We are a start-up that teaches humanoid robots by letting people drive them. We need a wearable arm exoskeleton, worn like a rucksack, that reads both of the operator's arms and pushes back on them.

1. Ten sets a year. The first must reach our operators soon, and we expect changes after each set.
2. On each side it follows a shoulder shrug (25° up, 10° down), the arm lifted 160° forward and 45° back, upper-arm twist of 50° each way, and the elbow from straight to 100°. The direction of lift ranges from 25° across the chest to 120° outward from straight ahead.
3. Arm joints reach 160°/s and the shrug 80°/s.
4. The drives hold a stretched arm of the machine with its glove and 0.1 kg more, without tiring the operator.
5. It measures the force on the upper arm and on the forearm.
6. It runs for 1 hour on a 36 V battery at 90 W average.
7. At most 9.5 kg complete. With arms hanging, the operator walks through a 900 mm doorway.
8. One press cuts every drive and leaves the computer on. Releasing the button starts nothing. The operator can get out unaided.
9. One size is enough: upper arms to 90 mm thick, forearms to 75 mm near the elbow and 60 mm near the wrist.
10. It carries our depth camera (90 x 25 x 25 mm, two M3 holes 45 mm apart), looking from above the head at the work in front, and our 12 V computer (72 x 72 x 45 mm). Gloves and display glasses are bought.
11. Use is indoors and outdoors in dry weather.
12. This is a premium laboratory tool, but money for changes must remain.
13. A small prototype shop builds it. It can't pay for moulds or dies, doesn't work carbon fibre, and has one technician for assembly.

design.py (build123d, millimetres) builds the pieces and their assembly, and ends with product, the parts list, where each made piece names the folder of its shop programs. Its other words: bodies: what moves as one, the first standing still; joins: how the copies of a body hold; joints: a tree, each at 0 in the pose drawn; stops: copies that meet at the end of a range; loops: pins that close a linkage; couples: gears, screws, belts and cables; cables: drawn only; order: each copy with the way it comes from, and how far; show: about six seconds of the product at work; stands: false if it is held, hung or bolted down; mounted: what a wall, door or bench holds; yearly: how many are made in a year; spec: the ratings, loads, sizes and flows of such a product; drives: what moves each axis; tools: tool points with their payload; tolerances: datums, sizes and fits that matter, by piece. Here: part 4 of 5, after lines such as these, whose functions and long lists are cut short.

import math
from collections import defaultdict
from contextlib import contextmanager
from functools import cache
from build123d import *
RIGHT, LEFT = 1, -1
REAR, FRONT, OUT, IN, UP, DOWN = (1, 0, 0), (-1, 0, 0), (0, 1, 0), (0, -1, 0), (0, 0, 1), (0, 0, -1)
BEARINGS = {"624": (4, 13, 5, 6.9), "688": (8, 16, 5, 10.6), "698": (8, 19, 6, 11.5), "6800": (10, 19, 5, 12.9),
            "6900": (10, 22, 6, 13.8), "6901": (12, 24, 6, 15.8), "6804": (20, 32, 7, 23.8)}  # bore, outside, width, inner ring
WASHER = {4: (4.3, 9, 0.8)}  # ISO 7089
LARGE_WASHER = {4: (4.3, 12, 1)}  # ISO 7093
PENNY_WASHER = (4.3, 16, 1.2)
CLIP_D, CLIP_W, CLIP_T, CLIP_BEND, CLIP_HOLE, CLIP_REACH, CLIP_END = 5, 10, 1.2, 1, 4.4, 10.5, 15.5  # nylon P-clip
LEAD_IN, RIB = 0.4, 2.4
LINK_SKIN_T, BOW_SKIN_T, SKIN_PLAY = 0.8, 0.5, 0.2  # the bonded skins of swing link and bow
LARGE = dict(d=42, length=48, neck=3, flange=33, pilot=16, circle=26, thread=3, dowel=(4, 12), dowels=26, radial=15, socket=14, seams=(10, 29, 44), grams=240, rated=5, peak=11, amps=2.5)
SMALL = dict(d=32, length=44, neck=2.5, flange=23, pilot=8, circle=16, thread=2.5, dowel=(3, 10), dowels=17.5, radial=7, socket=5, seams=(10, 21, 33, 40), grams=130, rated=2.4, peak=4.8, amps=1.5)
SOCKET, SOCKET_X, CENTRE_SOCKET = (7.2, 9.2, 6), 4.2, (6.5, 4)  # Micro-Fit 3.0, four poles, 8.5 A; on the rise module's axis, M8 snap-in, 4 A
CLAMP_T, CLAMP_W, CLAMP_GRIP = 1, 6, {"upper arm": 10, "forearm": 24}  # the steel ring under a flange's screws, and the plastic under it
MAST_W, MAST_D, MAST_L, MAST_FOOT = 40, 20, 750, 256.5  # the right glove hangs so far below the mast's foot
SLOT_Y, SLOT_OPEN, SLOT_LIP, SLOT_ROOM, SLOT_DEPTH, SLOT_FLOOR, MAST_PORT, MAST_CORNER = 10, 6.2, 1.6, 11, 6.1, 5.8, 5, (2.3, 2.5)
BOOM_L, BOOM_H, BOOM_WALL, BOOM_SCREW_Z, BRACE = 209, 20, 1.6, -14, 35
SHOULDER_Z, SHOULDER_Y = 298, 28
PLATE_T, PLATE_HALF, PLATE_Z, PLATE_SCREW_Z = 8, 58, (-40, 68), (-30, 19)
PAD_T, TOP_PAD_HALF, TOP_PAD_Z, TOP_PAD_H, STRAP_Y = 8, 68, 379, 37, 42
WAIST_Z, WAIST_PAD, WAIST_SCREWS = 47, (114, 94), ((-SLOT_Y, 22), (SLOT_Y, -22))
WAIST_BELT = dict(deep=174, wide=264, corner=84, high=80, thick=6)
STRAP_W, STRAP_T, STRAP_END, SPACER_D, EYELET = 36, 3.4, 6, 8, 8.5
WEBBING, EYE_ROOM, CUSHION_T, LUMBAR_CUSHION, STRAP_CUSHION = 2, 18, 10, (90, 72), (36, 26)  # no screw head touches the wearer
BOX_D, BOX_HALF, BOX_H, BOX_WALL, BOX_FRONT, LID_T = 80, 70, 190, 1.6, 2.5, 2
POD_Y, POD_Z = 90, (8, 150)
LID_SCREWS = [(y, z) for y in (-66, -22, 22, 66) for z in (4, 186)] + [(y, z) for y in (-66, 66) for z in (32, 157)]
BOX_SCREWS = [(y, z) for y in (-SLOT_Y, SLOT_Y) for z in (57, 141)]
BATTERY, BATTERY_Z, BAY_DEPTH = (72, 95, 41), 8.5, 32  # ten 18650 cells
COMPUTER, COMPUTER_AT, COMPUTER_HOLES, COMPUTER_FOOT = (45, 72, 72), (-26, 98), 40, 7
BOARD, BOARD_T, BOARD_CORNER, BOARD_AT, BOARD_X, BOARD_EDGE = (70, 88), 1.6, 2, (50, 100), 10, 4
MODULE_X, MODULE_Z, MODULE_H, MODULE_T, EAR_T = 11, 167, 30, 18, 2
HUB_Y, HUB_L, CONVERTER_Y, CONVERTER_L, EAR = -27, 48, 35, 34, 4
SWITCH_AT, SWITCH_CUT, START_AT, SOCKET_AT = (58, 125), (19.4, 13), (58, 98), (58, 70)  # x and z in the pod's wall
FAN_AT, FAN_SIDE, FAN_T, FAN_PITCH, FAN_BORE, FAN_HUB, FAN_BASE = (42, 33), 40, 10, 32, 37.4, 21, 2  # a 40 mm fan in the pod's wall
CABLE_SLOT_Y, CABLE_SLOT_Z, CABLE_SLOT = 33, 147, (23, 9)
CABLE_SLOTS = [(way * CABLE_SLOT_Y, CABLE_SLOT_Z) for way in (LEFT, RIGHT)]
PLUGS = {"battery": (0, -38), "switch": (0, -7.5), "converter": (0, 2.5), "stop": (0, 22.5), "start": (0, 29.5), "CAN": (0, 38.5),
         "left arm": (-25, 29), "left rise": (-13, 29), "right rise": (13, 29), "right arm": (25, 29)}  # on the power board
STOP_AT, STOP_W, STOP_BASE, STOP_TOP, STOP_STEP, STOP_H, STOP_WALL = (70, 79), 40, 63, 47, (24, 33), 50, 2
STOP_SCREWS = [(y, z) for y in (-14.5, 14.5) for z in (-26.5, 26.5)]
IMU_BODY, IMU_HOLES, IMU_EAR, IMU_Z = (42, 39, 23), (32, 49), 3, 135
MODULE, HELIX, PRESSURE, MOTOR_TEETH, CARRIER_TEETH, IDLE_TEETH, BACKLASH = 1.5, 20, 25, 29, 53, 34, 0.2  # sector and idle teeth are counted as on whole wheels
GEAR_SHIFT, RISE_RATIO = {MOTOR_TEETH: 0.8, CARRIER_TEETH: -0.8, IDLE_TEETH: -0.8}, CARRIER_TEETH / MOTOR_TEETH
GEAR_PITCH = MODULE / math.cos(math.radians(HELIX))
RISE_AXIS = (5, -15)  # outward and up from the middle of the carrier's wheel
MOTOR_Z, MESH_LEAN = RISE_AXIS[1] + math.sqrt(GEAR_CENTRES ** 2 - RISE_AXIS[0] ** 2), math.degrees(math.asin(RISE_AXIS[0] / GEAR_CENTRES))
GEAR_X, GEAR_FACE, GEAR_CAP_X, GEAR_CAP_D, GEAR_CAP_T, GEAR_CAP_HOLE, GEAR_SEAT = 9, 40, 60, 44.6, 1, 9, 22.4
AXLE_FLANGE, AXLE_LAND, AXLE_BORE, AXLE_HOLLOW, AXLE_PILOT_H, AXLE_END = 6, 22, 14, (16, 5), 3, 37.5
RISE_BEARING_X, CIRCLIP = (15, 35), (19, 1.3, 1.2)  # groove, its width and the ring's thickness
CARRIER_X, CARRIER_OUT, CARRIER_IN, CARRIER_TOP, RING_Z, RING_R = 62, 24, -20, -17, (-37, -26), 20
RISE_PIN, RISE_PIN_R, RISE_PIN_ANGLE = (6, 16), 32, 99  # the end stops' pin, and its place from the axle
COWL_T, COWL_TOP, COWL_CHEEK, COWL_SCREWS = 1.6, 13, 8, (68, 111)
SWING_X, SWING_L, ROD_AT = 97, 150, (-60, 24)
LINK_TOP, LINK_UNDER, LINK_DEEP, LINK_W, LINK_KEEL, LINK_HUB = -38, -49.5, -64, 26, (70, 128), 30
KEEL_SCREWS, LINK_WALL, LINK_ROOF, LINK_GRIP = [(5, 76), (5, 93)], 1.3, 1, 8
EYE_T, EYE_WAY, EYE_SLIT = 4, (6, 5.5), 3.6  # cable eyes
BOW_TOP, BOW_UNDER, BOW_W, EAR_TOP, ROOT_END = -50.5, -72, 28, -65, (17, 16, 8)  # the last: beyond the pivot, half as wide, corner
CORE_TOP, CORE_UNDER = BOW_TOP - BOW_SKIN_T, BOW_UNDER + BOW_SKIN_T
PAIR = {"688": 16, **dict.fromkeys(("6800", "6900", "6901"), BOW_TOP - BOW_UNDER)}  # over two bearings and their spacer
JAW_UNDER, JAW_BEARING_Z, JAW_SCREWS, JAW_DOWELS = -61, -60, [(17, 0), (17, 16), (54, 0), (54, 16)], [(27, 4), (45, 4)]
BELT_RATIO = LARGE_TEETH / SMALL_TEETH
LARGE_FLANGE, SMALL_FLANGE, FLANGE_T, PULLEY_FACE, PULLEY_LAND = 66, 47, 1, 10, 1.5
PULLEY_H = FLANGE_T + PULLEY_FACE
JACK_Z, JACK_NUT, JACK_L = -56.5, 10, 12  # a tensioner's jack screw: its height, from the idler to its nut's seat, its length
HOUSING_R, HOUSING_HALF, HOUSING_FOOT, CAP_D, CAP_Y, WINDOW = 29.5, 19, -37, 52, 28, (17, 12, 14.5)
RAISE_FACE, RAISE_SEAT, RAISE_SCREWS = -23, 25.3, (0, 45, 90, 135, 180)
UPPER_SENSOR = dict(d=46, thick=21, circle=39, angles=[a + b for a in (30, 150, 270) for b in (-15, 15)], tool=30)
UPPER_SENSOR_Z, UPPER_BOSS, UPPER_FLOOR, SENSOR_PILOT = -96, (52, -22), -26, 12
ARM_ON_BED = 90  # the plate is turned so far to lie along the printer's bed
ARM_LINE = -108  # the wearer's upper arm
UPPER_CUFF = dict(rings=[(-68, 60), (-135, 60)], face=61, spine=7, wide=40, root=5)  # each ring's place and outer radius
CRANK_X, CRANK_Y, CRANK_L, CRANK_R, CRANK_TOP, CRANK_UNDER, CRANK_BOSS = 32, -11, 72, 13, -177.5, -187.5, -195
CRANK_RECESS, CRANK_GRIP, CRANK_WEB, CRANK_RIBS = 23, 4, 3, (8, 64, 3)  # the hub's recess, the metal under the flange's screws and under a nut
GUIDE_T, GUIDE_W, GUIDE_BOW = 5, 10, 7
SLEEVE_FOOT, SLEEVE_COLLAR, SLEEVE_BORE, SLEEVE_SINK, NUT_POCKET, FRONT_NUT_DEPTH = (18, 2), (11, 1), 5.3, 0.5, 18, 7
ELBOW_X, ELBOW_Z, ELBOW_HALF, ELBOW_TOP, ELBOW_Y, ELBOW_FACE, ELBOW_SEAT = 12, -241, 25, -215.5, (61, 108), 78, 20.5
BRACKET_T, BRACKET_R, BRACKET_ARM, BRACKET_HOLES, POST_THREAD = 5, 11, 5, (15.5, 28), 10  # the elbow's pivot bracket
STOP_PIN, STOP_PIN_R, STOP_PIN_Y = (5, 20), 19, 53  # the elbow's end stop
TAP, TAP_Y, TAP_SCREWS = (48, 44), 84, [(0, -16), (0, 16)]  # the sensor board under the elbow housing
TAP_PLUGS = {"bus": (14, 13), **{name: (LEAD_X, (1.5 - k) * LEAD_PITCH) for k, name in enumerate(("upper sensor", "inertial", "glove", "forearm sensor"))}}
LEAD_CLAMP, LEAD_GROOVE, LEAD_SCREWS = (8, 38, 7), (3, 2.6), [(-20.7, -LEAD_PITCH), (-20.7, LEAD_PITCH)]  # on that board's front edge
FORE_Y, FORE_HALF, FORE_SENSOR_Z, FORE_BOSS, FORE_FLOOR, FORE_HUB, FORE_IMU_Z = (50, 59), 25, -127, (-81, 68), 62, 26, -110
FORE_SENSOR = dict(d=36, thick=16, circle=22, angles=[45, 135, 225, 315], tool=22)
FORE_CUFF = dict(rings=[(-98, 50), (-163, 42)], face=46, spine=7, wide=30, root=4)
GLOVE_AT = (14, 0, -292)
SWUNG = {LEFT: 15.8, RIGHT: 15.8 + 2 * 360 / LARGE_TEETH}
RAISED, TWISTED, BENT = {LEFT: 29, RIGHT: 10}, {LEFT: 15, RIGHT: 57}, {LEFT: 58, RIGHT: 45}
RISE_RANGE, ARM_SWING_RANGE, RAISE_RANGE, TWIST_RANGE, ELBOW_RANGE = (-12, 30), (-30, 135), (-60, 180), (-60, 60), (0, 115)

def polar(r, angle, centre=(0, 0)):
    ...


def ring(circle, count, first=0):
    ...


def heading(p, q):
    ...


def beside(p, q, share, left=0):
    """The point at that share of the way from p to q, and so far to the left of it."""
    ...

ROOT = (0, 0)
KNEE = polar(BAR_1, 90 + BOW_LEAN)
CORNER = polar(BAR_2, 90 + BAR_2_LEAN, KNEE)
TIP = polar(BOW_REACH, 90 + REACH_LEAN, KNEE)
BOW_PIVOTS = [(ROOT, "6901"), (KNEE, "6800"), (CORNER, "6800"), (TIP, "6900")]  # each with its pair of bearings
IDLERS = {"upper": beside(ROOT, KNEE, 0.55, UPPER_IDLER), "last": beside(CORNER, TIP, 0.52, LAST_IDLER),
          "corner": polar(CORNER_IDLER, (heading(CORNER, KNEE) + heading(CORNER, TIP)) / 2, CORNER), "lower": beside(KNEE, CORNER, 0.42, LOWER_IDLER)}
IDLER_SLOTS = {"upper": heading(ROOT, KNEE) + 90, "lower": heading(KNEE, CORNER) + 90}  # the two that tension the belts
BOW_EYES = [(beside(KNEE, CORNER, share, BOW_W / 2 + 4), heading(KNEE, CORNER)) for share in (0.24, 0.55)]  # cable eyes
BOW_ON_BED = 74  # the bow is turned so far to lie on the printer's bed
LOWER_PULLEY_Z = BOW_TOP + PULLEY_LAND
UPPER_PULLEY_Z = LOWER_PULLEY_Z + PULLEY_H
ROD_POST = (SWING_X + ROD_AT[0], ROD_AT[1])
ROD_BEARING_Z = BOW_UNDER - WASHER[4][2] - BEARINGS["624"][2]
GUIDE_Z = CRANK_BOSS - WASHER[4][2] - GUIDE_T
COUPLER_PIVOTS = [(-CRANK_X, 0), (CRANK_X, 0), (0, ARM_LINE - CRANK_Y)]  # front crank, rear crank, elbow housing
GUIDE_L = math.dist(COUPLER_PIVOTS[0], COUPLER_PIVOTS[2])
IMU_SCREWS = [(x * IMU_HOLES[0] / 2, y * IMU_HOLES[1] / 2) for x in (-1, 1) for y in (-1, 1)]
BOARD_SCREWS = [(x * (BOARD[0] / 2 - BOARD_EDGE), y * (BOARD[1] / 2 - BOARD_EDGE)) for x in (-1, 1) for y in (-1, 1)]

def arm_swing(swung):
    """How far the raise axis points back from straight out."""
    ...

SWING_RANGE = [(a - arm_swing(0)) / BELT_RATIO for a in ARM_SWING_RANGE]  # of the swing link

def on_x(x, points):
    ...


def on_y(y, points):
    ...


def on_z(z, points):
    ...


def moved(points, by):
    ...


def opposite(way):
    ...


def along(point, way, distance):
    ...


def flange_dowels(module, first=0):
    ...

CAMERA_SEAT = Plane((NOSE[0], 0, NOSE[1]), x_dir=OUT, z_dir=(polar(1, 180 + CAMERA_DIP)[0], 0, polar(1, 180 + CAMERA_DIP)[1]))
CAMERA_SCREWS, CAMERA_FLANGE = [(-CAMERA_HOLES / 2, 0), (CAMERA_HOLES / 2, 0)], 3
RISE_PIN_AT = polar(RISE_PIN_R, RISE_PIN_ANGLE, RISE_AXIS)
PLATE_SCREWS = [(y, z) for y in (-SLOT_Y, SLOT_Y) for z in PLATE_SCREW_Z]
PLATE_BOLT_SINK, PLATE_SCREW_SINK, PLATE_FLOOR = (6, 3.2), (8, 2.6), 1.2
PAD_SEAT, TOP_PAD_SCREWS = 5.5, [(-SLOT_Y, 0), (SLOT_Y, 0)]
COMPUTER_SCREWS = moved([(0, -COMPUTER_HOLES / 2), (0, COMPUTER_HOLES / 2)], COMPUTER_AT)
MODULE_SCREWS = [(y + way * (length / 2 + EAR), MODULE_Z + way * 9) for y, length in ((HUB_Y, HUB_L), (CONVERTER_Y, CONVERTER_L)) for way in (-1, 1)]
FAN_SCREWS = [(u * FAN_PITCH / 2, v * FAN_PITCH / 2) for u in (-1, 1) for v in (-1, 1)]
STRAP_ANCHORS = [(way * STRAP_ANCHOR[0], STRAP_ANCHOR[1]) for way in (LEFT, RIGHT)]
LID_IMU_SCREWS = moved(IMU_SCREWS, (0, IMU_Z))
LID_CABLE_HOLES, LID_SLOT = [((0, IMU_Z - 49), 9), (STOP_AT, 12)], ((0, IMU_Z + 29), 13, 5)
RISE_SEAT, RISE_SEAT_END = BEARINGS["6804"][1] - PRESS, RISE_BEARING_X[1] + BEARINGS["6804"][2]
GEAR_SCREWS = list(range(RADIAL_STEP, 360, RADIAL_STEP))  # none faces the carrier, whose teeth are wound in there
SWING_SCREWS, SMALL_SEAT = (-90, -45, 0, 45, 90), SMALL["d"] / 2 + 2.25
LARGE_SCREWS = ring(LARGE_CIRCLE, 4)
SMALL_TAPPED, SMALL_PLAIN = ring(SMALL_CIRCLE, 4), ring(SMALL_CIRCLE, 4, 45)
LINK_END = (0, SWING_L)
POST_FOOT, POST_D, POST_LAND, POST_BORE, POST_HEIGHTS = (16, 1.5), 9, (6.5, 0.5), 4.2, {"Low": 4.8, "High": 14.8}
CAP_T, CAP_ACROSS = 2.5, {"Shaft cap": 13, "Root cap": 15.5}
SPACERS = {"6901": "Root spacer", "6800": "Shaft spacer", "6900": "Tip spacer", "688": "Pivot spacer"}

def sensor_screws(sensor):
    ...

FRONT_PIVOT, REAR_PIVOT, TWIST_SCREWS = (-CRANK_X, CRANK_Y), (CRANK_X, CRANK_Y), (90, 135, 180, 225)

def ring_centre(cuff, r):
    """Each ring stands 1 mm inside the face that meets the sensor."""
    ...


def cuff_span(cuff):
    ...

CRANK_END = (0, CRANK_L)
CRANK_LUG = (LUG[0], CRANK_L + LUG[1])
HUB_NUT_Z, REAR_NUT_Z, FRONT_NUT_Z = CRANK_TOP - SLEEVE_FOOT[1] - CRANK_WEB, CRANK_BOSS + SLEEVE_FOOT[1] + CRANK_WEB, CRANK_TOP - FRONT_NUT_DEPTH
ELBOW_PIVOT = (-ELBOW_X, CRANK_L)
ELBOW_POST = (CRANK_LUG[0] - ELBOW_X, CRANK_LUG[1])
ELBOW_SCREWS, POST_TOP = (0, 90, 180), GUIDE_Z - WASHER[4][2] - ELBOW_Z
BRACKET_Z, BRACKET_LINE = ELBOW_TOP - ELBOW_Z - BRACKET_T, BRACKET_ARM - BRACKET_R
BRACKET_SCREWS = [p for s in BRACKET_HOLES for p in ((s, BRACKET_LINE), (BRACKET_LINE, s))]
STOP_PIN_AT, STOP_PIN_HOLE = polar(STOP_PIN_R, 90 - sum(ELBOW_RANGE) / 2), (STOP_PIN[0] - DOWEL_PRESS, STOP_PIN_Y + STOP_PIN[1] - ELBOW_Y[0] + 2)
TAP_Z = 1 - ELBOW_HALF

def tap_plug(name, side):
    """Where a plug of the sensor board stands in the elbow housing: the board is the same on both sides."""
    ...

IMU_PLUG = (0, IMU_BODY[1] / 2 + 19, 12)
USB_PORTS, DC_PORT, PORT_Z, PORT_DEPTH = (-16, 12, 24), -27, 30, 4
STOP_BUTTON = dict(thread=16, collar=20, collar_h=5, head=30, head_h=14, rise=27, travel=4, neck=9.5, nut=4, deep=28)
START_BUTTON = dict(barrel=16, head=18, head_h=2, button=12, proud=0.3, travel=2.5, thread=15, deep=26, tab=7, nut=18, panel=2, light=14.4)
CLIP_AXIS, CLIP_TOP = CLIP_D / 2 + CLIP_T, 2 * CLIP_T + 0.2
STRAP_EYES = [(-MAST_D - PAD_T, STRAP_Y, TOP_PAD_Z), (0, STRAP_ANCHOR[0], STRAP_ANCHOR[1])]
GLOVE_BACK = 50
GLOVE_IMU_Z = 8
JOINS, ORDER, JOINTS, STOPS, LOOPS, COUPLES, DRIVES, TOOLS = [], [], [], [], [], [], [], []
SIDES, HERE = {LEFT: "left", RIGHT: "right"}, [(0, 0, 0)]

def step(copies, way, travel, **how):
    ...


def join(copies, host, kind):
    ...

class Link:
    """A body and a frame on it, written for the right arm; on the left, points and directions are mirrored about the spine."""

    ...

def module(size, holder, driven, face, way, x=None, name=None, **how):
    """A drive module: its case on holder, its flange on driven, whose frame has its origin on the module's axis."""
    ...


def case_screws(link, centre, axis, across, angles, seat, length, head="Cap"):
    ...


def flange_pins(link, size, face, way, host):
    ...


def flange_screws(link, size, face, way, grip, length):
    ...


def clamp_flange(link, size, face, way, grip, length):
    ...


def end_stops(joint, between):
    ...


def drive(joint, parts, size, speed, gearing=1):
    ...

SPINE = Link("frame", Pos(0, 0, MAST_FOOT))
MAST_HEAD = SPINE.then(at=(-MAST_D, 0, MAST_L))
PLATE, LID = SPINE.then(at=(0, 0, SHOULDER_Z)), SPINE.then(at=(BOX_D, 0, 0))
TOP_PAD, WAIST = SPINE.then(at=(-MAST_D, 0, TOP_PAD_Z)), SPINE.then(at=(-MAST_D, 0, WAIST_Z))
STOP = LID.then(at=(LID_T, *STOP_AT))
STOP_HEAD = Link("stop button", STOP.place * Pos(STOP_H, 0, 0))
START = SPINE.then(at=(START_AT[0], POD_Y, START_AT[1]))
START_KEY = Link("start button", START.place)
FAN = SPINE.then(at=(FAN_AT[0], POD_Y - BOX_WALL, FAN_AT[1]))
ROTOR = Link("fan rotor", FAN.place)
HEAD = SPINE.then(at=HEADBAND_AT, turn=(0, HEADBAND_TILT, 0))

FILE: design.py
class Arm:

    def __init__(self, side):
        swung, twist = SWUNG[side], (0, 0, TWISTED[side])
        crank_end, pulleys = polar(CRANK_L, 90 + TWISTED[side]), (0, 0, -arm_swing(swung))
        self.side, self.name = side, SIDES[side]
        self.back = Link(SPINE.body, PLATE.place * Pos(0, SHOULDER_Y, 0), side)
        self.axle, self.motor = self.back.then(at=(0, *RISE_AXIS)), self.back.then(at=(0, 0, MOTOR_Z))
        self.gear = self.motor.then("motor gear", turn=(MESH_LEAN, 0, 0))
        self.carrier = self.back.then("carrier")
        self.link = self.carrier.then("swing link", (SWING_X, 0, 0), (0, 0, -swung))
        self.rod = self.carrier.then("swing rod", (*ROD_POST, 0), (0, 0, -swung))
        self.bow = self.carrier.then("bow", (*polar(SWING_L, 90 - swung, (SWING_X, 0)), 0))
        self.idlers = {name: self.bow.then(f"{name} idler", (*centre, 0)) for name, centre in IDLERS.items()}
        self.knee = self.bow.then("knee pulley", (*KNEE, 0), pulleys)
        self.corner = self.bow.then("corner pulley", (*CORNER, 0), pulleys)
        self.shoulder = self.bow.then("shoulder housing", (*TIP, 0), pulleys)
        self.upper = self.shoulder.then("upper arm", turn=(0, RAISED[side], 0))
        self.front = self.upper.then("front crank", (*FRONT_PIVOT, 0), twist)
        self.rear = self.upper.then("rear crank", (*REAR_PIVOT, 0), twist)
        self.coupler = self.upper.then("coupler", (crank_end[0], CRANK_Y + crank_end[1], 0))
        self.guide = self.front.then("guide link", (*CRANK_LUG, 0), (0, 0, heading(COUPLER_PIVOTS[2], COUPLER_PIVOTS[0]) - 90 - TWISTED[side]))
        self.elbow = self.upper.then("elbow housing", (0, ARM_LINE, 0), twist).then(at=(ELBOW_X, 0, ELBOW_Z))
        self.fore = self.elbow.then("forearm", turn=(0, BENT[side], 0))
        self.hand = self.fore.then(at=GLOVE_AT)


ARMS = [Arm(RIGHT), Arm(LEFT)]


def slot_nuts(link, points, way):
    link.fit("Slot nut M4", [along(p, way, -SLOT_LIP) for p in points], way, UP, come=UP, travel=MAST_L)


def fit_rise_motor(arm, plate):
    axle, motor, gear, bolts = arm.axle, arm.motor, arm.gear, ring(LARGE["circle"], 6, 30)
    axle.fit("Rise axle", [(PLATE_T, 0, 0)], REAR, travel=10)
    axle.screws("Cap", 3, 10, on_x(PLATE_BOLT_SINK[1], bolts), FRONT)
    join(motor.fit("Dowel {}x{}".format(*LARGE["dowel"]), on_x(0, flange_dowels(LARGE, 90)), REAR, travel=12), plate, "press")
    [arm.rise_pin] = arm.back.fit("Dowel {}x{}".format(*RISE_PIN), on_x(0, [RISE_PIN_AT]), REAR, travel=12)
    join([arm.rise_pin], plate, "press")
    with axle.aside(f"{arm.name} rise motor", REAR, 10):
        [arm.wheel] = gear.fit("Motor gear", [(GEAR_X, 0, 0)], REAR, DOWN)
        arm.rise_module = module(LARGE, gear, motor, (PLATE_T, 0, 0), FRONT, OUT, "Rise module", come=FRONT)
        case_screws(gear, (PLATE_T + LARGE["radial"], 0, 0), REAR, DOWN, GEAR_SCREWS, GEAR_SEAT, 5, "Button")
    motor.screws("Cap", 3, 10, on_x(PLATE_BOLT_SINK[1], bolts), FRONT)


def fit_carrier(arm):
    carrier, link, width = arm.carrier, arm.link, BEARINGS["6804"][2]
    lead = -math.pi * GEAR_PITCH * CARRIER_TEETH / math.tan(math.radians(HELIX))
    with carrier.aside(f"{arm.name} carrier", REAR, GEAR_FACE + 12, lead=round(lead, 2), at=arm.axle.point((0, 0, 0))):
        [body] = carrier.fit(carrier.own("carrier"))
        carrier.inserts(4, on_z(BOW_TOP, JAW_SCREWS), DOWN, body)
        carrier.bearing("6804", arm.axle, (RISE_SEAT_END, *RISE_AXIS), FRONT, body, travel=GEAR_FACE)
        join(carrier.fit("Rise spacer", [(RISE_BEARING_X[1], *RISE_AXIS)], FRONT), body, "glue")
        carrier.bearing("6804", arm.axle, (RISE_BEARING_X[0] + width, *RISE_AXIS), FRONT, body)
        motor = module(SMALL, carrier, link, (SWING_X, 0, LINK_TOP), DOWN, (-arm.side, 0, 0))
        case_screws(carrier, (SWING_X, 0, LINK_TOP + SMALL["radial"]), UP, REAR, SWING_SCREWS, SMALL_SEAT, 6)
    clip_way = [(PLATE_T + AXLE_END + LEAD_IN - RISE_SEAT_END, 0, 0), (0, *opposite(RISE_AXIS)), (8, 0, 0)]
    arm.axle.fit("Circlip 20", [(RISE_SEAT_END, 0, 0)], REAR, (0, -arm.side, 0), path=[arm.axle.way(move) for move in clip_way])
    if arm.side == LEFT:
        seats = [(x, CARRIER_OUT, sum(RING_Z) / 2) for x in COWL_SCREWS]
        carrier.inserts(2.5, seats, OUT, body)
        carrier.fit("Cowl", travel=50)
        carrier.screws("Button", 2.5, 6, [along(p, OUT, COWL_T) for p in seats], OUT)
    rise = end_stops(carrier.hinge(arm.axle, REAR, RISE_RANGE, name="rise", at=(0, *RISE_AXIS)), [body, arm.rise_pin])
    COUPLES.append({"follows": arm.gear.hinge(arm.axle, REAR, [-RISE_RATIO * a for a in RISE_RANGE[::-1]]), "drive": rise, "ratio": -RISE_RATIO, "between": [arm.wheel, body]})
    drive(rise, arm.rise_module[::-1], LARGE, 95, RISE_RATIO)
    arm.yoke, arm.swing = body, link.hinge(carrier, DOWN, SWING_RANGE, SWUNG[arm.side], "swing")
    drive(arm.swing, motor, SMALL, 240)


def fit_swing_link(arm):
    carrier, link, end, x = arm.carrier, arm.link, LINK_END, (arm.side, 0, 0)
    keel_screws = [(arm.side * u, v) for u, v in KEEL_SCREWS]
    with link.aside(f"{arm.name} swing link", DOWN, 30):
        [body] = link.fit("Swing link", x=x)
        [pin] = link.fit("Swing pin", [(0, 0, JAW_BEARING_Z - 0.5)], come=DOWN, travel=16)
        join([pin], body, "press")
        flange_pins(link, SMALL, (0, 0, LINK_TOP), UP, body)
        [skin] = link.fit("Link skin", [(0, 0, LINK_UNDER)], x=x, come=DOWN)
        join([skin], body, "glue")
        end_stops(arm.swing, [skin, arm.yoke])
        [arm.large_pulley] = link.fit("Large pulley", [(*end, LINK_TOP)], travel=35)
        link.fit("Large flange", [(*end, LINK_TOP + PULLEY_H)])
        link.screws("Button", 3, 20, on_z(LINK_TOP + PULLEY_H + FLANGE_T, moved(LARGE_SCREWS, end)), UP)
        with link.aside(f"{arm.name} keel", DOWN, 10):
            [keel] = link.fit("Keel", x=x)
            link.inserts(4, on_z(LINK_UNDER, keel_screws), UP, keel)
        link.fit("Cable clip", on_z(LINK_TOP, moved(keel_screws, (-arm.side * CLIP_REACH, 0))), x=x, travel=10)
        link.washers(4, on_z(LINK_TOP + CLIP_TOP, keel_screws), UP)
        link.screws("Button", 4, 20, on_z(LINK_TOP + CLIP_TOP + WASHER[4][2], keel_screws), UP)
    flange_screws(link, SMALL, (0, 0, LINK_TOP), UP, LINK_GRIP, 12)
    with carrier.aside(f"{arm.name} jaw", DOWN, 30):
        [jaw] = carrier.fit(carrier.own("jaw"))
        join(carrier.fit("Rod pin", on_z(BOW_UNDER, [ROD_POST])), jaw, "glue")
        join(carrier.fit("Dowel 3x8", on_z(BOW_TOP - 4, JAW_DOWELS)), jaw, "press")
        join(carrier.bearing("698", link, (SWING_X, 0, JAW_BEARING_Z), UP, jaw)[1:], pin, "glue")  # retaining compound, kept off the print and the shields
    carrier.screws("Cap", 4, 12, on_z(JAW_UNDER + 4.5, JAW_SCREWS), DOWN)


def close_shaft(bow, shaft, centre, bearing, body):
    """The spacer, lower bearing, cap and screw of a pulley's shaft."""
    width, on_shaft = BEARINGS[bearing][2], Link(shaft.body, bow.place, bow.side)
    on_shaft.fit(SPACERS[bearing], [(*centre, BOW_TOP - width)], DOWN, travel=20)
    bow.bearing(bearing, shaft, (*centre, BOW_UNDER + width), DOWN, body)
    on_shaft.fit("Root cap" if centre == ROOT else "Shaft cap", [(*centre, BOW_UNDER)], DOWN, travel=8)
    on_shaft.screws("Countersunk", 5, 12, [(*centre, BOW_UNDER - CAP_T)], DOWN)


def fit_idler(arm, name, body):
    bow, roller, centre, (post, screw_length) = arm.bow, arm.idlers[name], IDLERS[name], ("High", 45) if name == "upper" else ("Low", 35)
    seat = BOW_TOP + POST_HEIGHTS[post]
    bow.fit(f"{post} idler post", [(*centre, BOW_TOP)])
    with bow.aside(f"{arm.name} {name} idler", UP, 20):
        [wheel] = roller.fit("Idler roller", [(0, 0, seat)])
        roller.bearing("624", bow, (0, 0, seat + BEARINGS["624"][2]), DOWN, wheel, "glue")
    bow.screws("Cap", 4, screw_length, [(*centre, seat + BEARINGS["624"][2])], UP)
    bow.fit("Large washer M4", [(*centre, BOW_UNDER)], DOWN, travel=8)
    bow.fit("Thin nut M4", [(*centre, BOW_UNDER - LARGE_WASHER[4][2])], DOWN, travel=8)
    if name in IDLER_SLOTS:  # the jack screw tensions the belt, and stays against the bolt
        way = (*polar(1, IDLER_SLOTS[name]), 0)
        bow.screws("Set", 4, JACK_L, [along((*centre, JACK_Z), way, 2 + JACK_L)], way)
    return wheel


def fit_bow(arm):
    bow, knee, corner, shoulder, rod, side = arm.bow, arm.knee, arm.corner, arm.shoulder, arm.rod, arm.side
    shafts, top = [(shaft, *pivot) for shaft, pivot in zip((arm.link, knee, corner, shoulder), BOW_PIVOTS)], UPPER_PULLEY_Z + FLANGE_T
    with bow.aside(f"{arm.name} bow", DOWN, 60):
        [body] = bow.then(turn=(0, 0, -BOW_ON_BED)).fit(bow.own("bow"))
        join(bow.fit("Rod pin", on_z(BOW_UNDER, [ROD_AT])), body, "glue")
        for name, angle in IDLER_SLOTS.items():
            bow.fit("Nut M4", [(*polar(JACK_NUT, angle, IDLERS[name]), JACK_Z)], (*polar(-1, angle), 0), UP, come=UP, travel=12)
        for shaft, centre, bearing in shafts:
            bow.bearing(bearing, shaft, (*centre, BOW_TOP - BEARINGS[bearing][2]), UP, body)
        for name, middle, way in (("Bow top skin", CORE_TOP + BOW_SKIN_T / 2, UP), ("Bow bottom skin", CORE_UNDER - BOW_SKIN_T / 2, DOWN)):
            join(bow.fit(name, [(0, 0, middle - side * BOW_SKIN_T / 2)], (0, 0, side), come=way, travel=8), body, "glue")
        [knee_pulley] = knee.fit("Small pulley", [(0, 0, LOWER_PULLEY_Z)])
        [upper_pulley] = knee.fit("Upper pulley", [(0, 0, UPPER_PULLEY_Z)])
        knee.fit("Small flange", [(0, 0, UPPER_PULLEY_Z + PULLEY_H)])
        knee.screws("Button", 3, 20, on_z(top + PULLEY_H, SMALL_TAPPED), UP)
        [corner_pulley] = corner.fit("Small pulley", [(0, 0, LOWER_PULLEY_Z)])
        corner.fit("Small flange", [(0, 0, UPPER_PULLEY_Z)])
        corner.screws("Button", 3, 8, on_z(top, SMALL_TAPPED), UP)
        with bow.aside(f"{arm.name} shoulder housing", UP, 30):
            [arm.housing] = shoulder.fit("Shoulder housing", x=(side, 0, 0))
            shoulder.inserts(3, on_z(HOUSING_FOOT, SMALL_PLAIN), DOWN, arm.housing)
            shoulder.fit("Small flange", [(0, 0, UPPER_PULLEY_Z)], come=DOWN)
            [tip_pulley] = shoulder.fit("Small pulley", [(0, 0, LOWER_PULLEY_Z)], come=DOWN)
            shoulder.screws("Countersunk", 3, 16, on_z(LOWER_PULLEY_Z, SMALL_PLAIN), DOWN)
            arm.raise_module = module(LARGE, shoulder, arm.upper, (0, RAISE_FACE, 0), IN, (side, 0, 0), come=IN)
            case_screws(shoulder, (0, RAISE_FACE + LARGE["radial"], 0), IN, REAR, RAISE_SCREWS, RAISE_SEAT, 8)
        for shaft in shafts[1:]:
            close_shaft(bow, *shaft, body)
        rollers = {name: fit_idler(arm, name, body) for name in IDLERS}
    close_shaft(bow, *shafts[0], body)
    eyes = [(arm.carrier, ROD_POST), (bow, ROD_AT)]
    for link, centre in eyes:
        link.washers(4, [(*centre, BOW_UNDER)], DOWN)
    with rod.aside(f"{arm.name} swing rod", DOWN, 30):
        [bar_] = rod.fit("Swing rod", x=(side, 0, 0))
        for (link, centre), y in zip(eyes, (0, SWING_L)):
            rod.bearing("624", link, (0, y, ROD_BEARING_Z), UP, bar_, "glue")
    for link, centre in eyes:
        link.screws("Cap", 4, 12, [(*centre, ROD_BEARING_Z)], DOWN)
    # The belts are endless. With the idlers off they are dropped over their pulleys, the lower one over the shoulder housing,
    # and the two slotted idlers then tension them
    [upper_belt] = bow.fit("Upper belt", [(0, 0, top + PULLEY_FACE / 2)], (0, 0, side), in_place="wound")
    [lower_belt] = bow.fit("Lower belt", [(0, 0, top - PULLEY_H + PULLEY_FACE / 2)], (0, 0, side), in_place="wound")
    root = bow.hinge(arm.link, UP)
    rod.hinge(arm.carrier, DOWN)
    bow.loop(rod, (*ROD_AT, ROD_BEARING_Z))
    belts = [(knee, root, upper_pulley, arm.large_pulley, upper_belt), (corner, knee.body, corner_pulley, knee_pulley, lower_belt), (shoulder, knee.body, tip_pulley, knee_pulley, lower_belt)]
    for link, driver, wheel, driving, belt in belts:
        COUPLES.append({"follows": link.hinge(bow, DOWN), "drive": driver, "between": [wheel, driving], "belt": belt, **({"ratio": BELT_RATIO} if link is knee else {})})
    for name, link in arm.idlers.items():
        wheel, belt = (upper_pulley, upper_belt) if name == "upper" else (knee_pulley, lower_belt)
        COUPLES.append({"follows": link.hinge(bow, DOWN), "drive": knee.body, "between": [rollers[name], wheel], "belt": belt, "crossed": True})  # it runs on the belt's back


def fit_cuff(link, name, cuff, sensor, sensor_z):
    """link's origin is on the wearer's arm."""
    inside, x = cuff["face"] - cuff["spine"], (link.side, 0, 0)
    [shell] = link.fit(name, x=x, come=IN)
    link.screws("Countersunk", 3, 12, on_y(inside, moved(ring(sensor["tool"], 4, 45), (0, sensor_z))), IN)
    join(link.fit("Cuff pad", [(0, inside, sum(cuff_span(cuff)) / 2)], IN, travel=110), shell, "glue")
    for z, r in cuff["rings"]:
        link.fit(f"Cuff strap {2 * r}", [(*ring_centre(cuff, r), z)], x=x, in_place="threaded")


def fit_pivot(housing, shaft, foot, way, length):
    """A sleeve's spacer, outer bearing, cap and screw. foot: the face that the sleeve stands on, in housing's frame."""
    link, body = housing
    width, on_shaft = BEARINGS["688"][2], Link(shaft.body, link.place, link.side)
    on_shaft.fit("Pivot spacer", [along(foot, way, SLEEVE_COLLAR[1] + width)], way, travel=16)
    link.bearing("688", shaft, along(foot, way, SLEEVE_COLLAR[1] + PAIR["688"] - width), way, body)
    on_shaft.fit("Shaft cap", [along(foot, way, SLEEVE_COLLAR[1] + PAIR["688"])], way, travel=8)
    on_shaft.screws("Countersunk", 5, length, [along(foot, way, SLEEVE_COLLAR[1] + PAIR["688"] + CAP_T)], way)


def first_bearing(housing, shaft, foot, way):
    link, body = housing
    link.bearing("688", shaft, along(foot, way, SLEEVE_COLLAR[1] + BEARINGS["688"][2]), opposite(way), body)


def crank_sleeve(crank, centre, face, way, nut):
    crank.fit("Pivot sleeve", [(*centre, face)], way, travel=10)
    crank.fit("Lock nut M5", [(*centre, nut)], opposite(way), travel=18)


def fit_arm(arm):
    upper, front, rear, coupler, guide, elbow, fore, side = arm.upper, arm.front, arm.rear, arm.coupler, arm.guide, arm.elbow, arm.fore, arm.side
    front_end, rear_end, inner_end = [(*p, z) for p, z in zip(COUPLER_PIVOTS, (CRANK_BOSS, CRANK_BOSS, ELBOW_TOP))]
    with upper.aside(f"{arm.name} arm", IN, 20):
        [plate] = upper.then(turn=(0, -ARM_ON_BED, 0)).fit(upper.own("upper arm"))
        flange_pins(upper, LARGE, (0, RAISE_FACE, 0), OUT, plate)
        twist_module = module(SMALL, upper, front, (*FRONT_PIVOT, CRANK_TOP), DOWN, (-side, 0, 0), path=[upper.way((0, 0, 22)), upper.way((0, 50, 0))])
        case_screws(upper, (*FRONT_PIVOT, CRANK_TOP + SMALL["radial"]), UP, REAR, TWIST_SCREWS, SMALL_SEAT, 6)
        upper.fit("Upper arm sensor", [(0, UPPER_FLOOR, UPPER_SENSOR_Z)], OUT, FRONT, come=IN)
        upper.screws("Button", 3, 8, on_y(UPPER_BOSS[1], moved(sensor_screws(UPPER_SENSOR), (0, UPPER_SENSOR_Z))), OUT)
        first_bearing((upper, plate), rear, (*REAR_PIVOT, CRANK_TOP), UP)
        with rear.aside(f"{arm.name} rear crank", DOWN, 25):
            [follower] = rear.fit("Rear crank", x=(side, 0, 0))
            crank_sleeve(rear, (0, 0), CRANK_TOP, UP, HUB_NUT_Z)
            crank_sleeve(rear, CRANK_END, CRANK_BOSS, DOWN, REAR_NUT_Z)
        fit_pivot((upper, plate), rear, (*REAR_PIVOT, CRANK_TOP), UP, 35)
        with front.aside(f"{arm.name} front crank", DOWN, 10):
            [crank] = front.fit(front.own("front crank"))
            flange_pins(front, SMALL, (0, 0, CRANK_TOP), UP, crank)
            crank_sleeve(front, CRANK_END, CRANK_BOSS, DOWN, FRONT_NUT_Z)
        flange_screws(front, SMALL, (0, 0, CRANK_TOP), UP, CRANK_GRIP, 8)
        front.washers(4, on_z(CRANK_BOSS, [CRANK_LUG]), DOWN)
        with elbow.aside(f"{arm.name} elbow", DOWN, 30):
            [housing] = elbow.fit(elbow.own("elbow housing"))
            bracket_screws = moved(BRACKET_SCREWS, ELBOW_PIVOT)
            elbow.inserts(3, on_z(BRACKET_Z, bracket_screws), UP, housing)
            elbow.inserts(2.5, on_z(TAP_Z, moved(TAP_SCREWS, (0, TAP_Y))), DOWN, housing)
            [stop_pin] = elbow.fit("Dowel {}x{}".format(*STOP_PIN), on_y(STOP_PIN_Y, [STOP_PIN_AT]), OUT, come=IN, travel=STOP_PIN[1])
            join([stop_pin], housing, "press")
            elbow.fit("Lock nut M5", on_z(BRACKET_Z, [ELBOW_PIVOT]), DOWN, OUT, come=UP, travel=14)
            elbow.fit(elbow.own("pivot bracket"), on_z(BRACKET_Z, [ELBOW_PIVOT]), travel=20)
            elbow.screws("Countersunk", 3, 10, on_z(BRACKET_Z + BRACKET_T, bracket_screws), UP)
            elbow.fit("Pivot sleeve", on_z(ELBOW_TOP - ELBOW_Z, [ELBOW_PIVOT]), travel=10)
            elbow_module = module(SMALL, elbow, fore, (0, ELBOW_FACE, 0), IN, (-side, 0, 0))
            case_screws(elbow, (0, ELBOW_FACE + SMALL["radial"], 0), OUT, REAR, ELBOW_SCREWS, ELBOW_SEAT, 8)
            with coupler.aside(f"{arm.name} coupler", UP, 30):
                [fork] = coupler.fit(coupler.own("coupler"))
                for shaft, foot, way in ((front, front_end, DOWN), (rear, rear_end, DOWN), (elbow, inner_end, UP)):
                    first_bearing((coupler, fork), shaft, foot, way)
            fit_pivot((coupler, fork), elbow, inner_end, UP, 35)
            elbow.washers(4, on_z(POST_TOP, [ELBOW_POST]), UP)
            with guide.aside(f"{arm.name} guide link", UP, 10):
                [bar_] = guide.fit("Guide link", [(0, -GUIDE_L / 2, GUIDE_Z)])
                guide.bearing("624", front, (0, 0, GUIDE_Z), UP, bar_, "glue")
                guide.bearing("624", elbow, (0, -GUIDE_L, GUIDE_Z), UP, bar_, "glue")
            elbow.screws("Button", 4, 12, on_z(GUIDE_Z + GUIDE_T - ELBOW_Z, [ELBOW_POST]), UP)
        fit_pivot((coupler, fork), front, front_end, DOWN, 40)
        fit_pivot((coupler, fork), rear, rear_end, DOWN, 35)
        front.screws("Button", 4, 12, on_z(GUIDE_Z, [CRANK_LUG]), DOWN)
        with fore.aside(f"{arm.name} forearm", IN, 35):
            [fore_plate] = fore.fit("Forearm", x=(side, 0, 0))
            imu_screws = moved(IMU_SCREWS, (0, FORE_IMU_Z))
            fore.inserts(3, on_y(FORE_BOSS[1], imu_screws), OUT, fore_plate)
            flange_pins(fore, SMALL, (0, ELBOW_FACE, 0), OUT, fore_plate)
            fore.fit("Forearm sensor", [(0, FORE_FLOOR, FORE_SENSOR_Z)], OUT, come=IN)
            fore.screws("Countersunk", 3, 10, on_y(FORE_BOSS[1], moved(sensor_screws(FORE_SENSOR), (0, FORE_SENSOR_Z))), OUT)
            fore.fit("Inertial sensor", [(0, FORE_BOSS[1], FORE_IMU_Z)], OUT, (-side, 0, 0))
            fore.screws("Button", 3, 6, on_y(FORE_BOSS[1] + IMU_EAR, imu_screws), OUT)
        clamp_flange(fore, SMALL, (0, ELBOW_FACE, 0), OUT, CLAMP_GRIP["forearm"], 30)
    clamp_flange(upper, LARGE, (0, RAISE_FACE, 0), OUT, CLAMP_GRIP["upper arm"], 16)
    fit_cuff(upper.then(at=(0, ARM_LINE, 0)), "Upper cuff", UPPER_CUFF, UPPER_SENSOR, UPPER_SENSOR_Z)
    fit_cuff(fore, "Forearm cuff", FORE_CUFF, FORE_SENSOR, FORE_SENSOR_Z)
    drive(end_stops(upper.hinge(arm.shoulder, OUT, RAISE_RANGE, RAISED[side], "raise"), [plate, arm.housing]), arm.raise_module, LARGE, 180)
    drive(end_stops(front.hinge(upper, UP, TWIST_RANGE, TWISTED[side], "twist"), [crank, follower]), twist_module, SMALL, 240)
    rear.hinge(upper, UP, at=(0, 0, CRANK_TOP))
    coupler.hinge(front, DOWN, at=front_end)
    elbow.hinge(coupler, UP, at=(*ELBOW_PIVOT, ELBOW_TOP - ELBOW_Z))
    guide.hinge(front, DOWN, at=(0, 0, GUIDE_Z))
    coupler.loop(rear, rear_end)
    guide.loop(elbow, (0, -GUIDE_L, GUIDE_Z))
    drive(end_stops(fore.hinge(elbow, OUT, ELBOW_RANGE, BENT[side], "elbow"), [fore_plate, stop_pin]), elbow_module, SMALL, 240)


def fit_glove(arm):
    hand = arm.hand
    with hand.aside(f"{arm.name} glove", DOWN, 60):
        [glove] = hand.fit(hand.own("glove"))
        hand.fit("Inertial sensor", [(0, GLOVE_BACK, GLOVE_IMU_Z)], OUT, (-arm.side, 0, 0))
        hand.screws("Button", 3, 8, on_y(GLOVE_BACK + IMU_EAR, moved(IMU_SCREWS, (0, GLOVE_IMU_Z))), OUT)
    TOOLS.append({"on": glove, "at": hand.point((0, 0, 0)), "payload_kg": 0.1})


def fit_sensor_board(arm):
    """The four sensors' leads are plugged and clamped while the board is in the hand; it then closes the elbow housing from below."""
    board = arm.elbow.then(at=(0, TAP_Y, TAP_Z))
    with board.aside(f"{arm.name} sensor board", DOWN, 15):
        [clamp] = board.fit("Lead clamp")
        board.inserts(2.5, on_z(0, LEAD_SCREWS), DOWN, clamp)
        board.fit("Sensor board", [(0, 0, -BOARD_T)], come=DOWN, travel=15)
        board.screws("Button", 2.5, 6, on_z(-BOARD_T, LEAD_SCREWS), DOWN)
    board.screws("Button", 2.5, 6, on_z(-BOARD_T, TAP_SCREWS), DOWN)

def fit_box():
    box, board_screws = SPINE, moved(BOARD_SCREWS, BOARD_AT)
    with box.aside("box", REAR, 30):
        [shell] = box.fit("Box")
        box.inserts(2.5, on_x(BOX_D, LID_SCREWS), REAR, shell)
        box.inserts(3, on_x(BOARD_X, board_screws) + on_x(MODULE_X, MODULE_SCREWS), REAR, shell)
        box.inserts(4, on_x(0, STRAP_ANCHORS), FRONT, shell)
        join(box.fit("Cable grommet", on_x(0, CABLE_SLOTS), REAR, come=FRONT, travel=10), shell, "snap")
        box.fit("Computer", on_x(COMPUTER_FOOT, [COMPUTER_AT]), REAR, travel=BOX_D)
        box.screws("Button", 3, 12, on_x(0, COMPUTER_SCREWS), FRONT)
        box.fit("Power board", on_x(BOARD_X, [BOARD_AT]), REAR, travel=BOX_D)
        box.screws("Button", 3, 6, on_x(BOARD_X + BOARD_T, board_screws), REAR)
        box.fit("Bus interface", [(MODULE_X, HUB_Y, MODULE_Z)], REAR, travel=BOX_D)
        box.fit("Converter", [(MODULE_X, CONVERTER_Y, MODULE_Z)], REAR, travel=BOX_D)
        box.screws("Button", 3, 6, on_x(MODULE_X + EAR_T, MODULE_SCREWS), REAR)
        switch = step(box.add("Main switch", on_y(POD_Y, [SWITCH_AT]), OUT) + box.add("Main switch rocker", on_y(POD_Y, [SWITCH_AT]), OUT), box.way(OUT), 25)
        join(switch[:1], shell, "snap")
        step(START.add("Start button", z=OUT) + START_KEY.add("Start button key", z=OUT), box.way(OUT), 40)
        START.fit("Start button nut", [(0, START_BUTTON["panel"] - BOX_WALL, 0)], OUT, path=[box.way((0, -35, 0)), box.way((40, 0, 0))])
        box.fit("Charging socket", on_y(POD_Y, [SOCKET_AT]), OUT, travel=25)
        box.fit("Charging socket nut", on_y(POD_Y, [SOCKET_AT]), OUT, path=[box.way((0, -20, 0)), box.way((40, 0, 0))])
        step(FAN.add("Fan frame", z=IN, x=DOWN) + ROTOR.add("Fan rotor", z=IN, x=DOWN), box.way(REAR), BOX_D)
        FAN.screws("Button", 3, 16, on_y(BOX_WALL, FAN_SCREWS), OUT)
        FAN.fit("Lock nut M3", on_y(-FAN_T, FAN_SCREWS), IN, travel=6)
    box.washers(4, on_x(BOX_FRONT, BOX_SCREWS), REAR)
    box.screws("Button", 4, 8, on_x(BOX_FRONT + WASHER[4][2], BOX_SCREWS), REAR)
    box.fit("Cable tie", [(BOX_FRONT + 1, y + math.copysign(3, y), z) for y, z in CABLE_SLOTS], REAR, in_place="tied")
    box.fit("Battery", [(BOX_FRONT, 0, BATTERY_Z)], come=REAR, travel=BOX_D)
    with LID.aside("lid", REAR, 30):
        [lid] = LID.fit("Lid", z=REAR)
        join(LID.fit("Battery pad", [(0, 0, BATTERY_Z + BATTERY[2] / 2)], FRONT), lid, "glue")
        join(LID.fit("Lid grommet", on_x(0, [LID_CABLE_HOLES[0][0]]), REAR, travel=10), lid, "snap")
        LID.fit("Inertial sensor", [(LID_T, 0, IMU_Z)], REAR, IN)
        LID.screws("Button", 3, 10, on_x(LID_T + IMU_EAR, LID_IMU_SCREWS), REAR)
        LID.fit("Lock nut M3", on_x(0, LID_IMU_SCREWS), FRONT, travel=10)
        with STOP.aside("stop button", REAR, 10):
            [housing] = STOP.fit("Stop housing")
            STOP.inserts(3, on_x(0, STOP_SCREWS), FRONT, housing)
            step(STOP.add("Stop button", [(STOP_H, 0, 0)], REAR) + STOP_HEAD.add("Stop button head", z=REAR), STOP.way(REAR), 15)
            STOP.fit("Stop button nut", [(STOP_H, 0, 0)], REAR, come=FRONT, travel=STOP_H)
            STOP.fit("Stop button contacts", [(STOP_H, 0, 0)], REAR, come=FRONT, travel=STOP_H)
        STOP.screws("Button", 3, 8, on_x(-LID_T, STOP_SCREWS), FRONT)
    LID.screws("Button", 2.5, 8, on_x(LID_T, LID_SCREWS), REAR)
    ROTOR.hinge(SPINE, OUT)
    for name, key, way, size in (("stop", STOP_HEAD, FRONT, STOP_BUTTON), ("start", START_KEY, IN, START_BUTTON)):
        JOINTS.append({"name": name, "type": "slide", "on": SPINE.body, "moves": key.body, "at": key.point((0, 0, 0)), "axis": list(way), "range": [0, size["travel"]]})


def fit_boom():
    seats = [(y, BOOM_SCREW_Z) for y in (-SLOT_Y, SLOT_Y)]
    with MAST_HEAD.aside("boom", FRONT, 20):
        [boom] = MAST_HEAD.fit("Boom")
        MAST_HEAD.inserts(3, on_x(0, seats), REAR, boom)
        seat = Link(SPINE.body, MAST_HEAD.place * CAMERA_SEAT.location)
        step(seat.add("Depth camera", x=FRONT) + seat.add("Depth camera face", x=FRONT), seat.way(UP), 10)
        seat.fit("Cap screw M3x6", on_z(-CAMERA_FLANGE, CAMERA_SCREWS), DOWN, travel=80)
    MAST_HEAD.screws("Cap", 3, 20, on_x(MAST_D - SLOT_DEPTH, seats), REAR)


def fit_harness():
    def eyelets(link, points, length):
        link.fit(f"Round spacer {WEBBING}", points, FRONT, travel=8)
        link.fit("Penny washer M4", [along(p, FRONT, WEBBING) for p in points], FRONT, travel=8)
        link.screws("Button", 4, length, [along(p, FRONT, WEBBING + PENNY_WASHER[2]) for p in points], FRONT)

    with TOP_PAD.aside("shoulder pad", FRONT, 10):
        [pad] = TOP_PAD.fit("Shoulder pad")
        TOP_PAD.inserts(4, [(-PAD_T, y, 0) for y in (-STRAP_Y, STRAP_Y)], FRONT, pad)
    TOP_PAD.screws("Button", 4, 10, on_x(-PAD_SEAT, TOP_PAD_SCREWS), FRONT)
    for side in (RIGHT, LEFT):
        back = Link(SPINE.body, SPINE.place, side)
        [strap] = back.fit(back.own("shoulder strap"), in_place="threaded")  # laid on and screwed at both ends
        eyelets(back, STRAP_EYES, 10)
        join(back.fit("Strap cushion", [along(STRAP_EYES[0], FRONT, STRAP_END)], FRONT, travel=10), strap, "glue")
    WAIST.fit("Waist pad", come=FRONT, travel=10)
    [belt] = WAIST.fit("Waist belt", [(-PAD_T, 0, 0)], come=FRONT, travel=10)
    eyelets(WAIST, on_x(-PAD_T, WAIST_SCREWS), 16)
    join(WAIST.fit("Lumbar cushion", [(-PAD_T - WAIST_BELT["thick"], 0, 0)], FRONT, travel=10), belt, "glue")
    step(HEAD.add("Glasses") + HEAD.add("Glasses visor"), SPINE.way(FRONT), 60)


def assemble():
    SPINE.fit("Mast", [(-MAST_D / 2, 0, 0)])
    for link, points, way in ((SPINE, BOX_SCREWS, REAR), (PLATE, PLATE_SCREWS, REAR), (WAIST, WAIST_SCREWS, FRONT), (TOP_PAD, TOP_PAD_SCREWS, FRONT)):
        slot_nuts(link, on_x(0, points), way)
    with PLATE.aside("back plate", REAR, 10):
        [plate] = PLATE.fit("Back plate", z=REAR)
        for arm in ARMS:
            fit_rise_motor(arm, plate)
    PLATE.screws("Button", 4, 10, on_x(PLATE_T - PLATE_SCREW_SINK[1], PLATE_SCREWS), REAR)
    for stage in (fit_carrier, fit_swing_link, fit_bow, fit_arm):
        for arm in ARMS:
            stage(arm)
    fit_box()
    fit_boom()
    fit_harness()
    for arm in ARMS:
        fit_glove(arm)
        fit_sensor_board(arm)


assemble()


CABLES = []
BUS_D, DROP_D, LEAD_D, WIRE_D, FAN_WIRE_D = 4.5, 3.5, 3, 1.8, 1.2


def cable(d, *stops, finish="black rubber"):
    """Each stop: a link, a point on it, and the way the cable runs there."""
    CABLES.append({"d": d, "finish": finish, "through": [[link.body, link.point(p), link.way(tuple(Vector(way).normalized()))] for link, p, way in stops]})


def in_box(*stops):
    return [(SPINE, p, way) for p, way in stops]


def plug(name):
    return (BOARD_X + BOARD_T, *moved([PLUGS[name]], BOARD_AT)[0])


def socket(y):
    return MODULE_X + MODULE_T - 4, y, MODULE_Z


def port(x):
    return COMPUTER_FOOT + PORT_Z, COMPUTER_AT[0] + x, COMPUTER_AT[1] + COMPUTER[2] / 2 - PORT_DEPTH


def to_shoulder(arm, name, y, x):
    """From the power board out through the front of the box, up beside the mast and through the hollow rise axle."""
    start, side, radius = plug(f"{arm.name} {name}"), arm.side, 16
    slot_y, climb = side * (CABLE_SLOT_Y + y + 3), (CABLE_SLOT_Z - start[2]) / 2
    turn = (x, (start[1] + slot_y) / 2, start[2] + climb), (0, slot_y - start[1], 2 * climb)
    return in_box((start, REAR), (along(start, REAR, x - 36), REAR), turn, ((x - 30, slot_y, CABLE_SLOT_Z + 0.5), FRONT),
                  ((BOX_FRONT + 2, slot_y, CABLE_SLOT_Z), FRONT), ((0, slot_y, CABLE_SLOT_Z), FRONT), ((-radius, slot_y, CABLE_SLOT_Z + radius), UP)) + [
        (arm.axle, (-radius, y, -radius), UP), (arm.axle, (0, y, 0), REAR), (arm.axle, (PLATE_T + AXLE_END - 6, y, 0), REAR)]


def wire_arm(arm):
    carrier, link, bow, shoulder, upper, front, elbow, fore = arm.carrier, arm.link, arm.bow, arm.shoulder, arm.upper, arm.front, arm.elbow, arm.fore
    swing_top, twist_top, elbow_end, raise_end = LINK_TOP + SMALL["length"], CRANK_TOP + SMALL["length"], ELBOW_FACE + SMALL["length"], RAISE_FACE + LARGE["length"]
    off, socket_y, deep = SOCKET_X, SMALL["socket"], SOCKET[2]
    clips = [(arm.side * (x - CLIP_REACH), y, LINK_TOP + CLIP_AXIS) for x, y in KEEL_SCREWS]
    bar_way = (*polar(1, heading(KNEE, CORNER)), 0)
    eyes = [(bow, (*polar(-1.25, angle + 90, centre), CORE_UNDER + 3 + EYE_WAY[0] / 2), bar_way) for centre, angle in BOW_EYES]
    cable(DROP_D, *to_shoulder(arm, "rise", -2.6, 62), (arm.back, (57, 0, 3), (0, -0.2, 1)), (arm.back, (64, -3, 21), (1, 0, 0.6)), (arm.back, (80, -2, 37), UP),
          (arm.gear, (GEAR_CAP_X + 6, 0, 0), FRONT), (arm.gear, (PLATE_T + LARGE["length"], 0, 0), FRONT))
    cable(BUS_D, *to_shoulder(arm, "arm", 2.2, 70), (carrier, (57, 6, 4), UP), (carrier, (SWING_X - off - 15, socket_y, 28), REAR),
          (carrier, (SWING_X - off, socket_y, 13), DOWN), (carrier, (SWING_X - off, socket_y, swing_top - deep), DOWN))
    cable(BUS_D, (carrier, (SWING_X + off, socket_y, swing_top - deep), UP), (carrier, (SWING_X + off, socket_y, COWL_TOP), UP), (link, (0, 26, 32), OUT),
          (link, (clips[0][0], 48, 8), DOWN), (link, along(clips[0], (0, -26, 20), 1), DOWN), *[(link, p, OUT) for p in clips], (link, along(clips[1], OUT, 5), OUT), (link, along(clips[1], (0, 23, 20), 1), (0, 0.3, 1)),
          (bow, (*beside(ROOT, KNEE, 0.4, 30), 20), (*polar(1, heading(ROOT, KNEE)), 0)), (bow, (*beside(KNEE, CORNER, 0.06, 33), -44), (-0.1, 0.5, -1)), *eyes,
          (bow, (*beside(KNEE, CORNER, 0.68, 19), -44), UP), (bow, (*beside(KNEE, CORNER, 0.8, 8), 36), (*polar(1, heading(KNEE, CORNER)), 0.8)),
          (shoulder, (off + 2, 66, 30), (-0.1, -1, -0.7)), (shoulder, (off, CAP_Y + 4, LARGE["socket"]), IN), (shoulder, (off, raise_end - deep, LARGE["socket"]), IN))
    cable(BUS_D, (shoulder, (-off, raise_end - deep, LARGE["socket"]), OUT), (shoulder, (-off, CAP_Y, LARGE["socket"]), OUT), (shoulder, (-26, 50, 14), (-1, 0.2, -0.1)),
          (upper, (-78, 26, -40), (0, -0.3, -1)), (upper, (-CRANK_X + off - 6, 2, -100), (0.5, -0.5, -1)), (upper, (-CRANK_X + off, CRANK_Y + socket_y, twist_top - deep), DOWN))
    cable(BUS_D, (upper, (-CRANK_X - off, CRANK_Y + socket_y, twist_top - deep), UP), (upper, (-CRANK_X - off, CRANK_Y + socket_y, twist_top), UP), (upper, (-56, 2, twist_top + 17), (-1, 0.3, 0)),
          (elbow, (-66, 168, 52), (0.1, 0.5, -1)), (elbow, (-off - 20, elbow_end + 24, -socket_y), (1, 0, -0.3)), (elbow, (-off, elbow_end, -socket_y), IN), (elbow, (-off, elbow_end - deep, -socket_y), IN))
    (x, y), z = tap_plug("bus", arm.side), TAP_Z + BUS_D
    cable(BUS_D, (elbow, (off, elbow_end - deep, -socket_y), OUT), (elbow, (off, elbow_end, -socket_y), OUT), (elbow, (off + 20, elbow_end + 19, -9), (1, 0, -0.2)),
          (elbow, (ELBOW_HALF + 19, y + 17, z + 2), IN), (elbow, (ELBOW_HALF + 2, y, z), FRONT), (elbow, (x, y, z), FRONT))
    # Each sensor has a lead of its own from the sensor board. They leave side by side and hang in loops that outlast the joints' ranges
    taps, z = sorted(tap_plug(name, arm.side) for name in TAP_PLUGS if name != "bus"), TAP_Z + LEAD_GROOVE[1] / 2
    leads = [[(elbow, (x, y, z), FRONT), (elbow, (-ELBOW_HALF - 4 * (3 - k) - 1, y, z), FRONT), (elbow, (-ELBOW_HALF - 4 * (3 - k) - 12, y + 11, z), OUT)] for k, (x, y) in enumerate(taps)]
    gland = (FORE_SENSOR["d"] / 2 + 5, FORE_FLOOR - FORE_SENSOR["thick"] / 2, FORE_SENSOR_Z)
    cable(LEAD_D, *leads[0], (fore, (10, 142, -86), (0.5, 0, -1)), (fore, (40, 92, -108), (0.2, -1, -0.2)), (fore, (44, 66, -116), (0, -1, -0.8)), (fore, along(gland, REAR, 5), FRONT), (fore, gland, FRONT))
    imu = (0, GLOVE_BACK + IMU_PLUG[2], GLOVE_IMU_Z + IMU_PLUG[1])
    cable(LEAD_D, *leads[1], (fore, (-6, 152, -96), DOWN), (fore, (-14, 132, -180), (0, -0.5, -1)), (arm.hand, along(imu, (0, 14, 34), 1), (0, -1, -0.8)), (arm.hand, imu, DOWN))
    imu = (0, FORE_BOSS[1] + IMU_PLUG[2], FORE_IMU_Z + IMU_PLUG[1])
    cable(LEAD_D, *leads[2], (fore, (10, 140, -52), (1, 0, -0.3)), (fore, (20, 112, -54), (-0.4, -1, 0)), (fore, along(imu, (2, 14, 15), 1), (-0.3, -1, 0)), (fore, imu, DOWN))
    gland = (-UPPER_SENSOR["d"] / 2 - 5, UPPER_FLOOR - UPPER_SENSOR["thick"] / 2, UPPER_SENSOR_Z)
    cable(LEAD_D, *leads[3], (elbow, (-52, 150, 0), (-0.4, 0.6, 1)), (elbow, (-72, 164, 56), (-0.1, -0.5, 1)), (upper, (-66, -8, -102), (0.4, -1, 0.3)), (upper, along(gland, FRONT, 14), REAR), (upper, gland, REAR))


def up_mast(usb, y, x, top):
    """From the computer out through the front of the box and up the mast's side slot."""
    start, groove = port(usb), MAST_W / 2 - 3.5
    return in_box((start, UP), (along(start, UP, 5), UP), ((start[0], start[1] + 12, CABLE_SLOT_Z), OUT), ((start[0] - 14, y, CABLE_SLOT_Z), FRONT), ((2, y, CABLE_SLOT_Z), FRONT),
                  ((x, y, CABLE_SLOT_Z + 12), UP), ((x, groove, 200), UP), ((x, groove, top), UP))
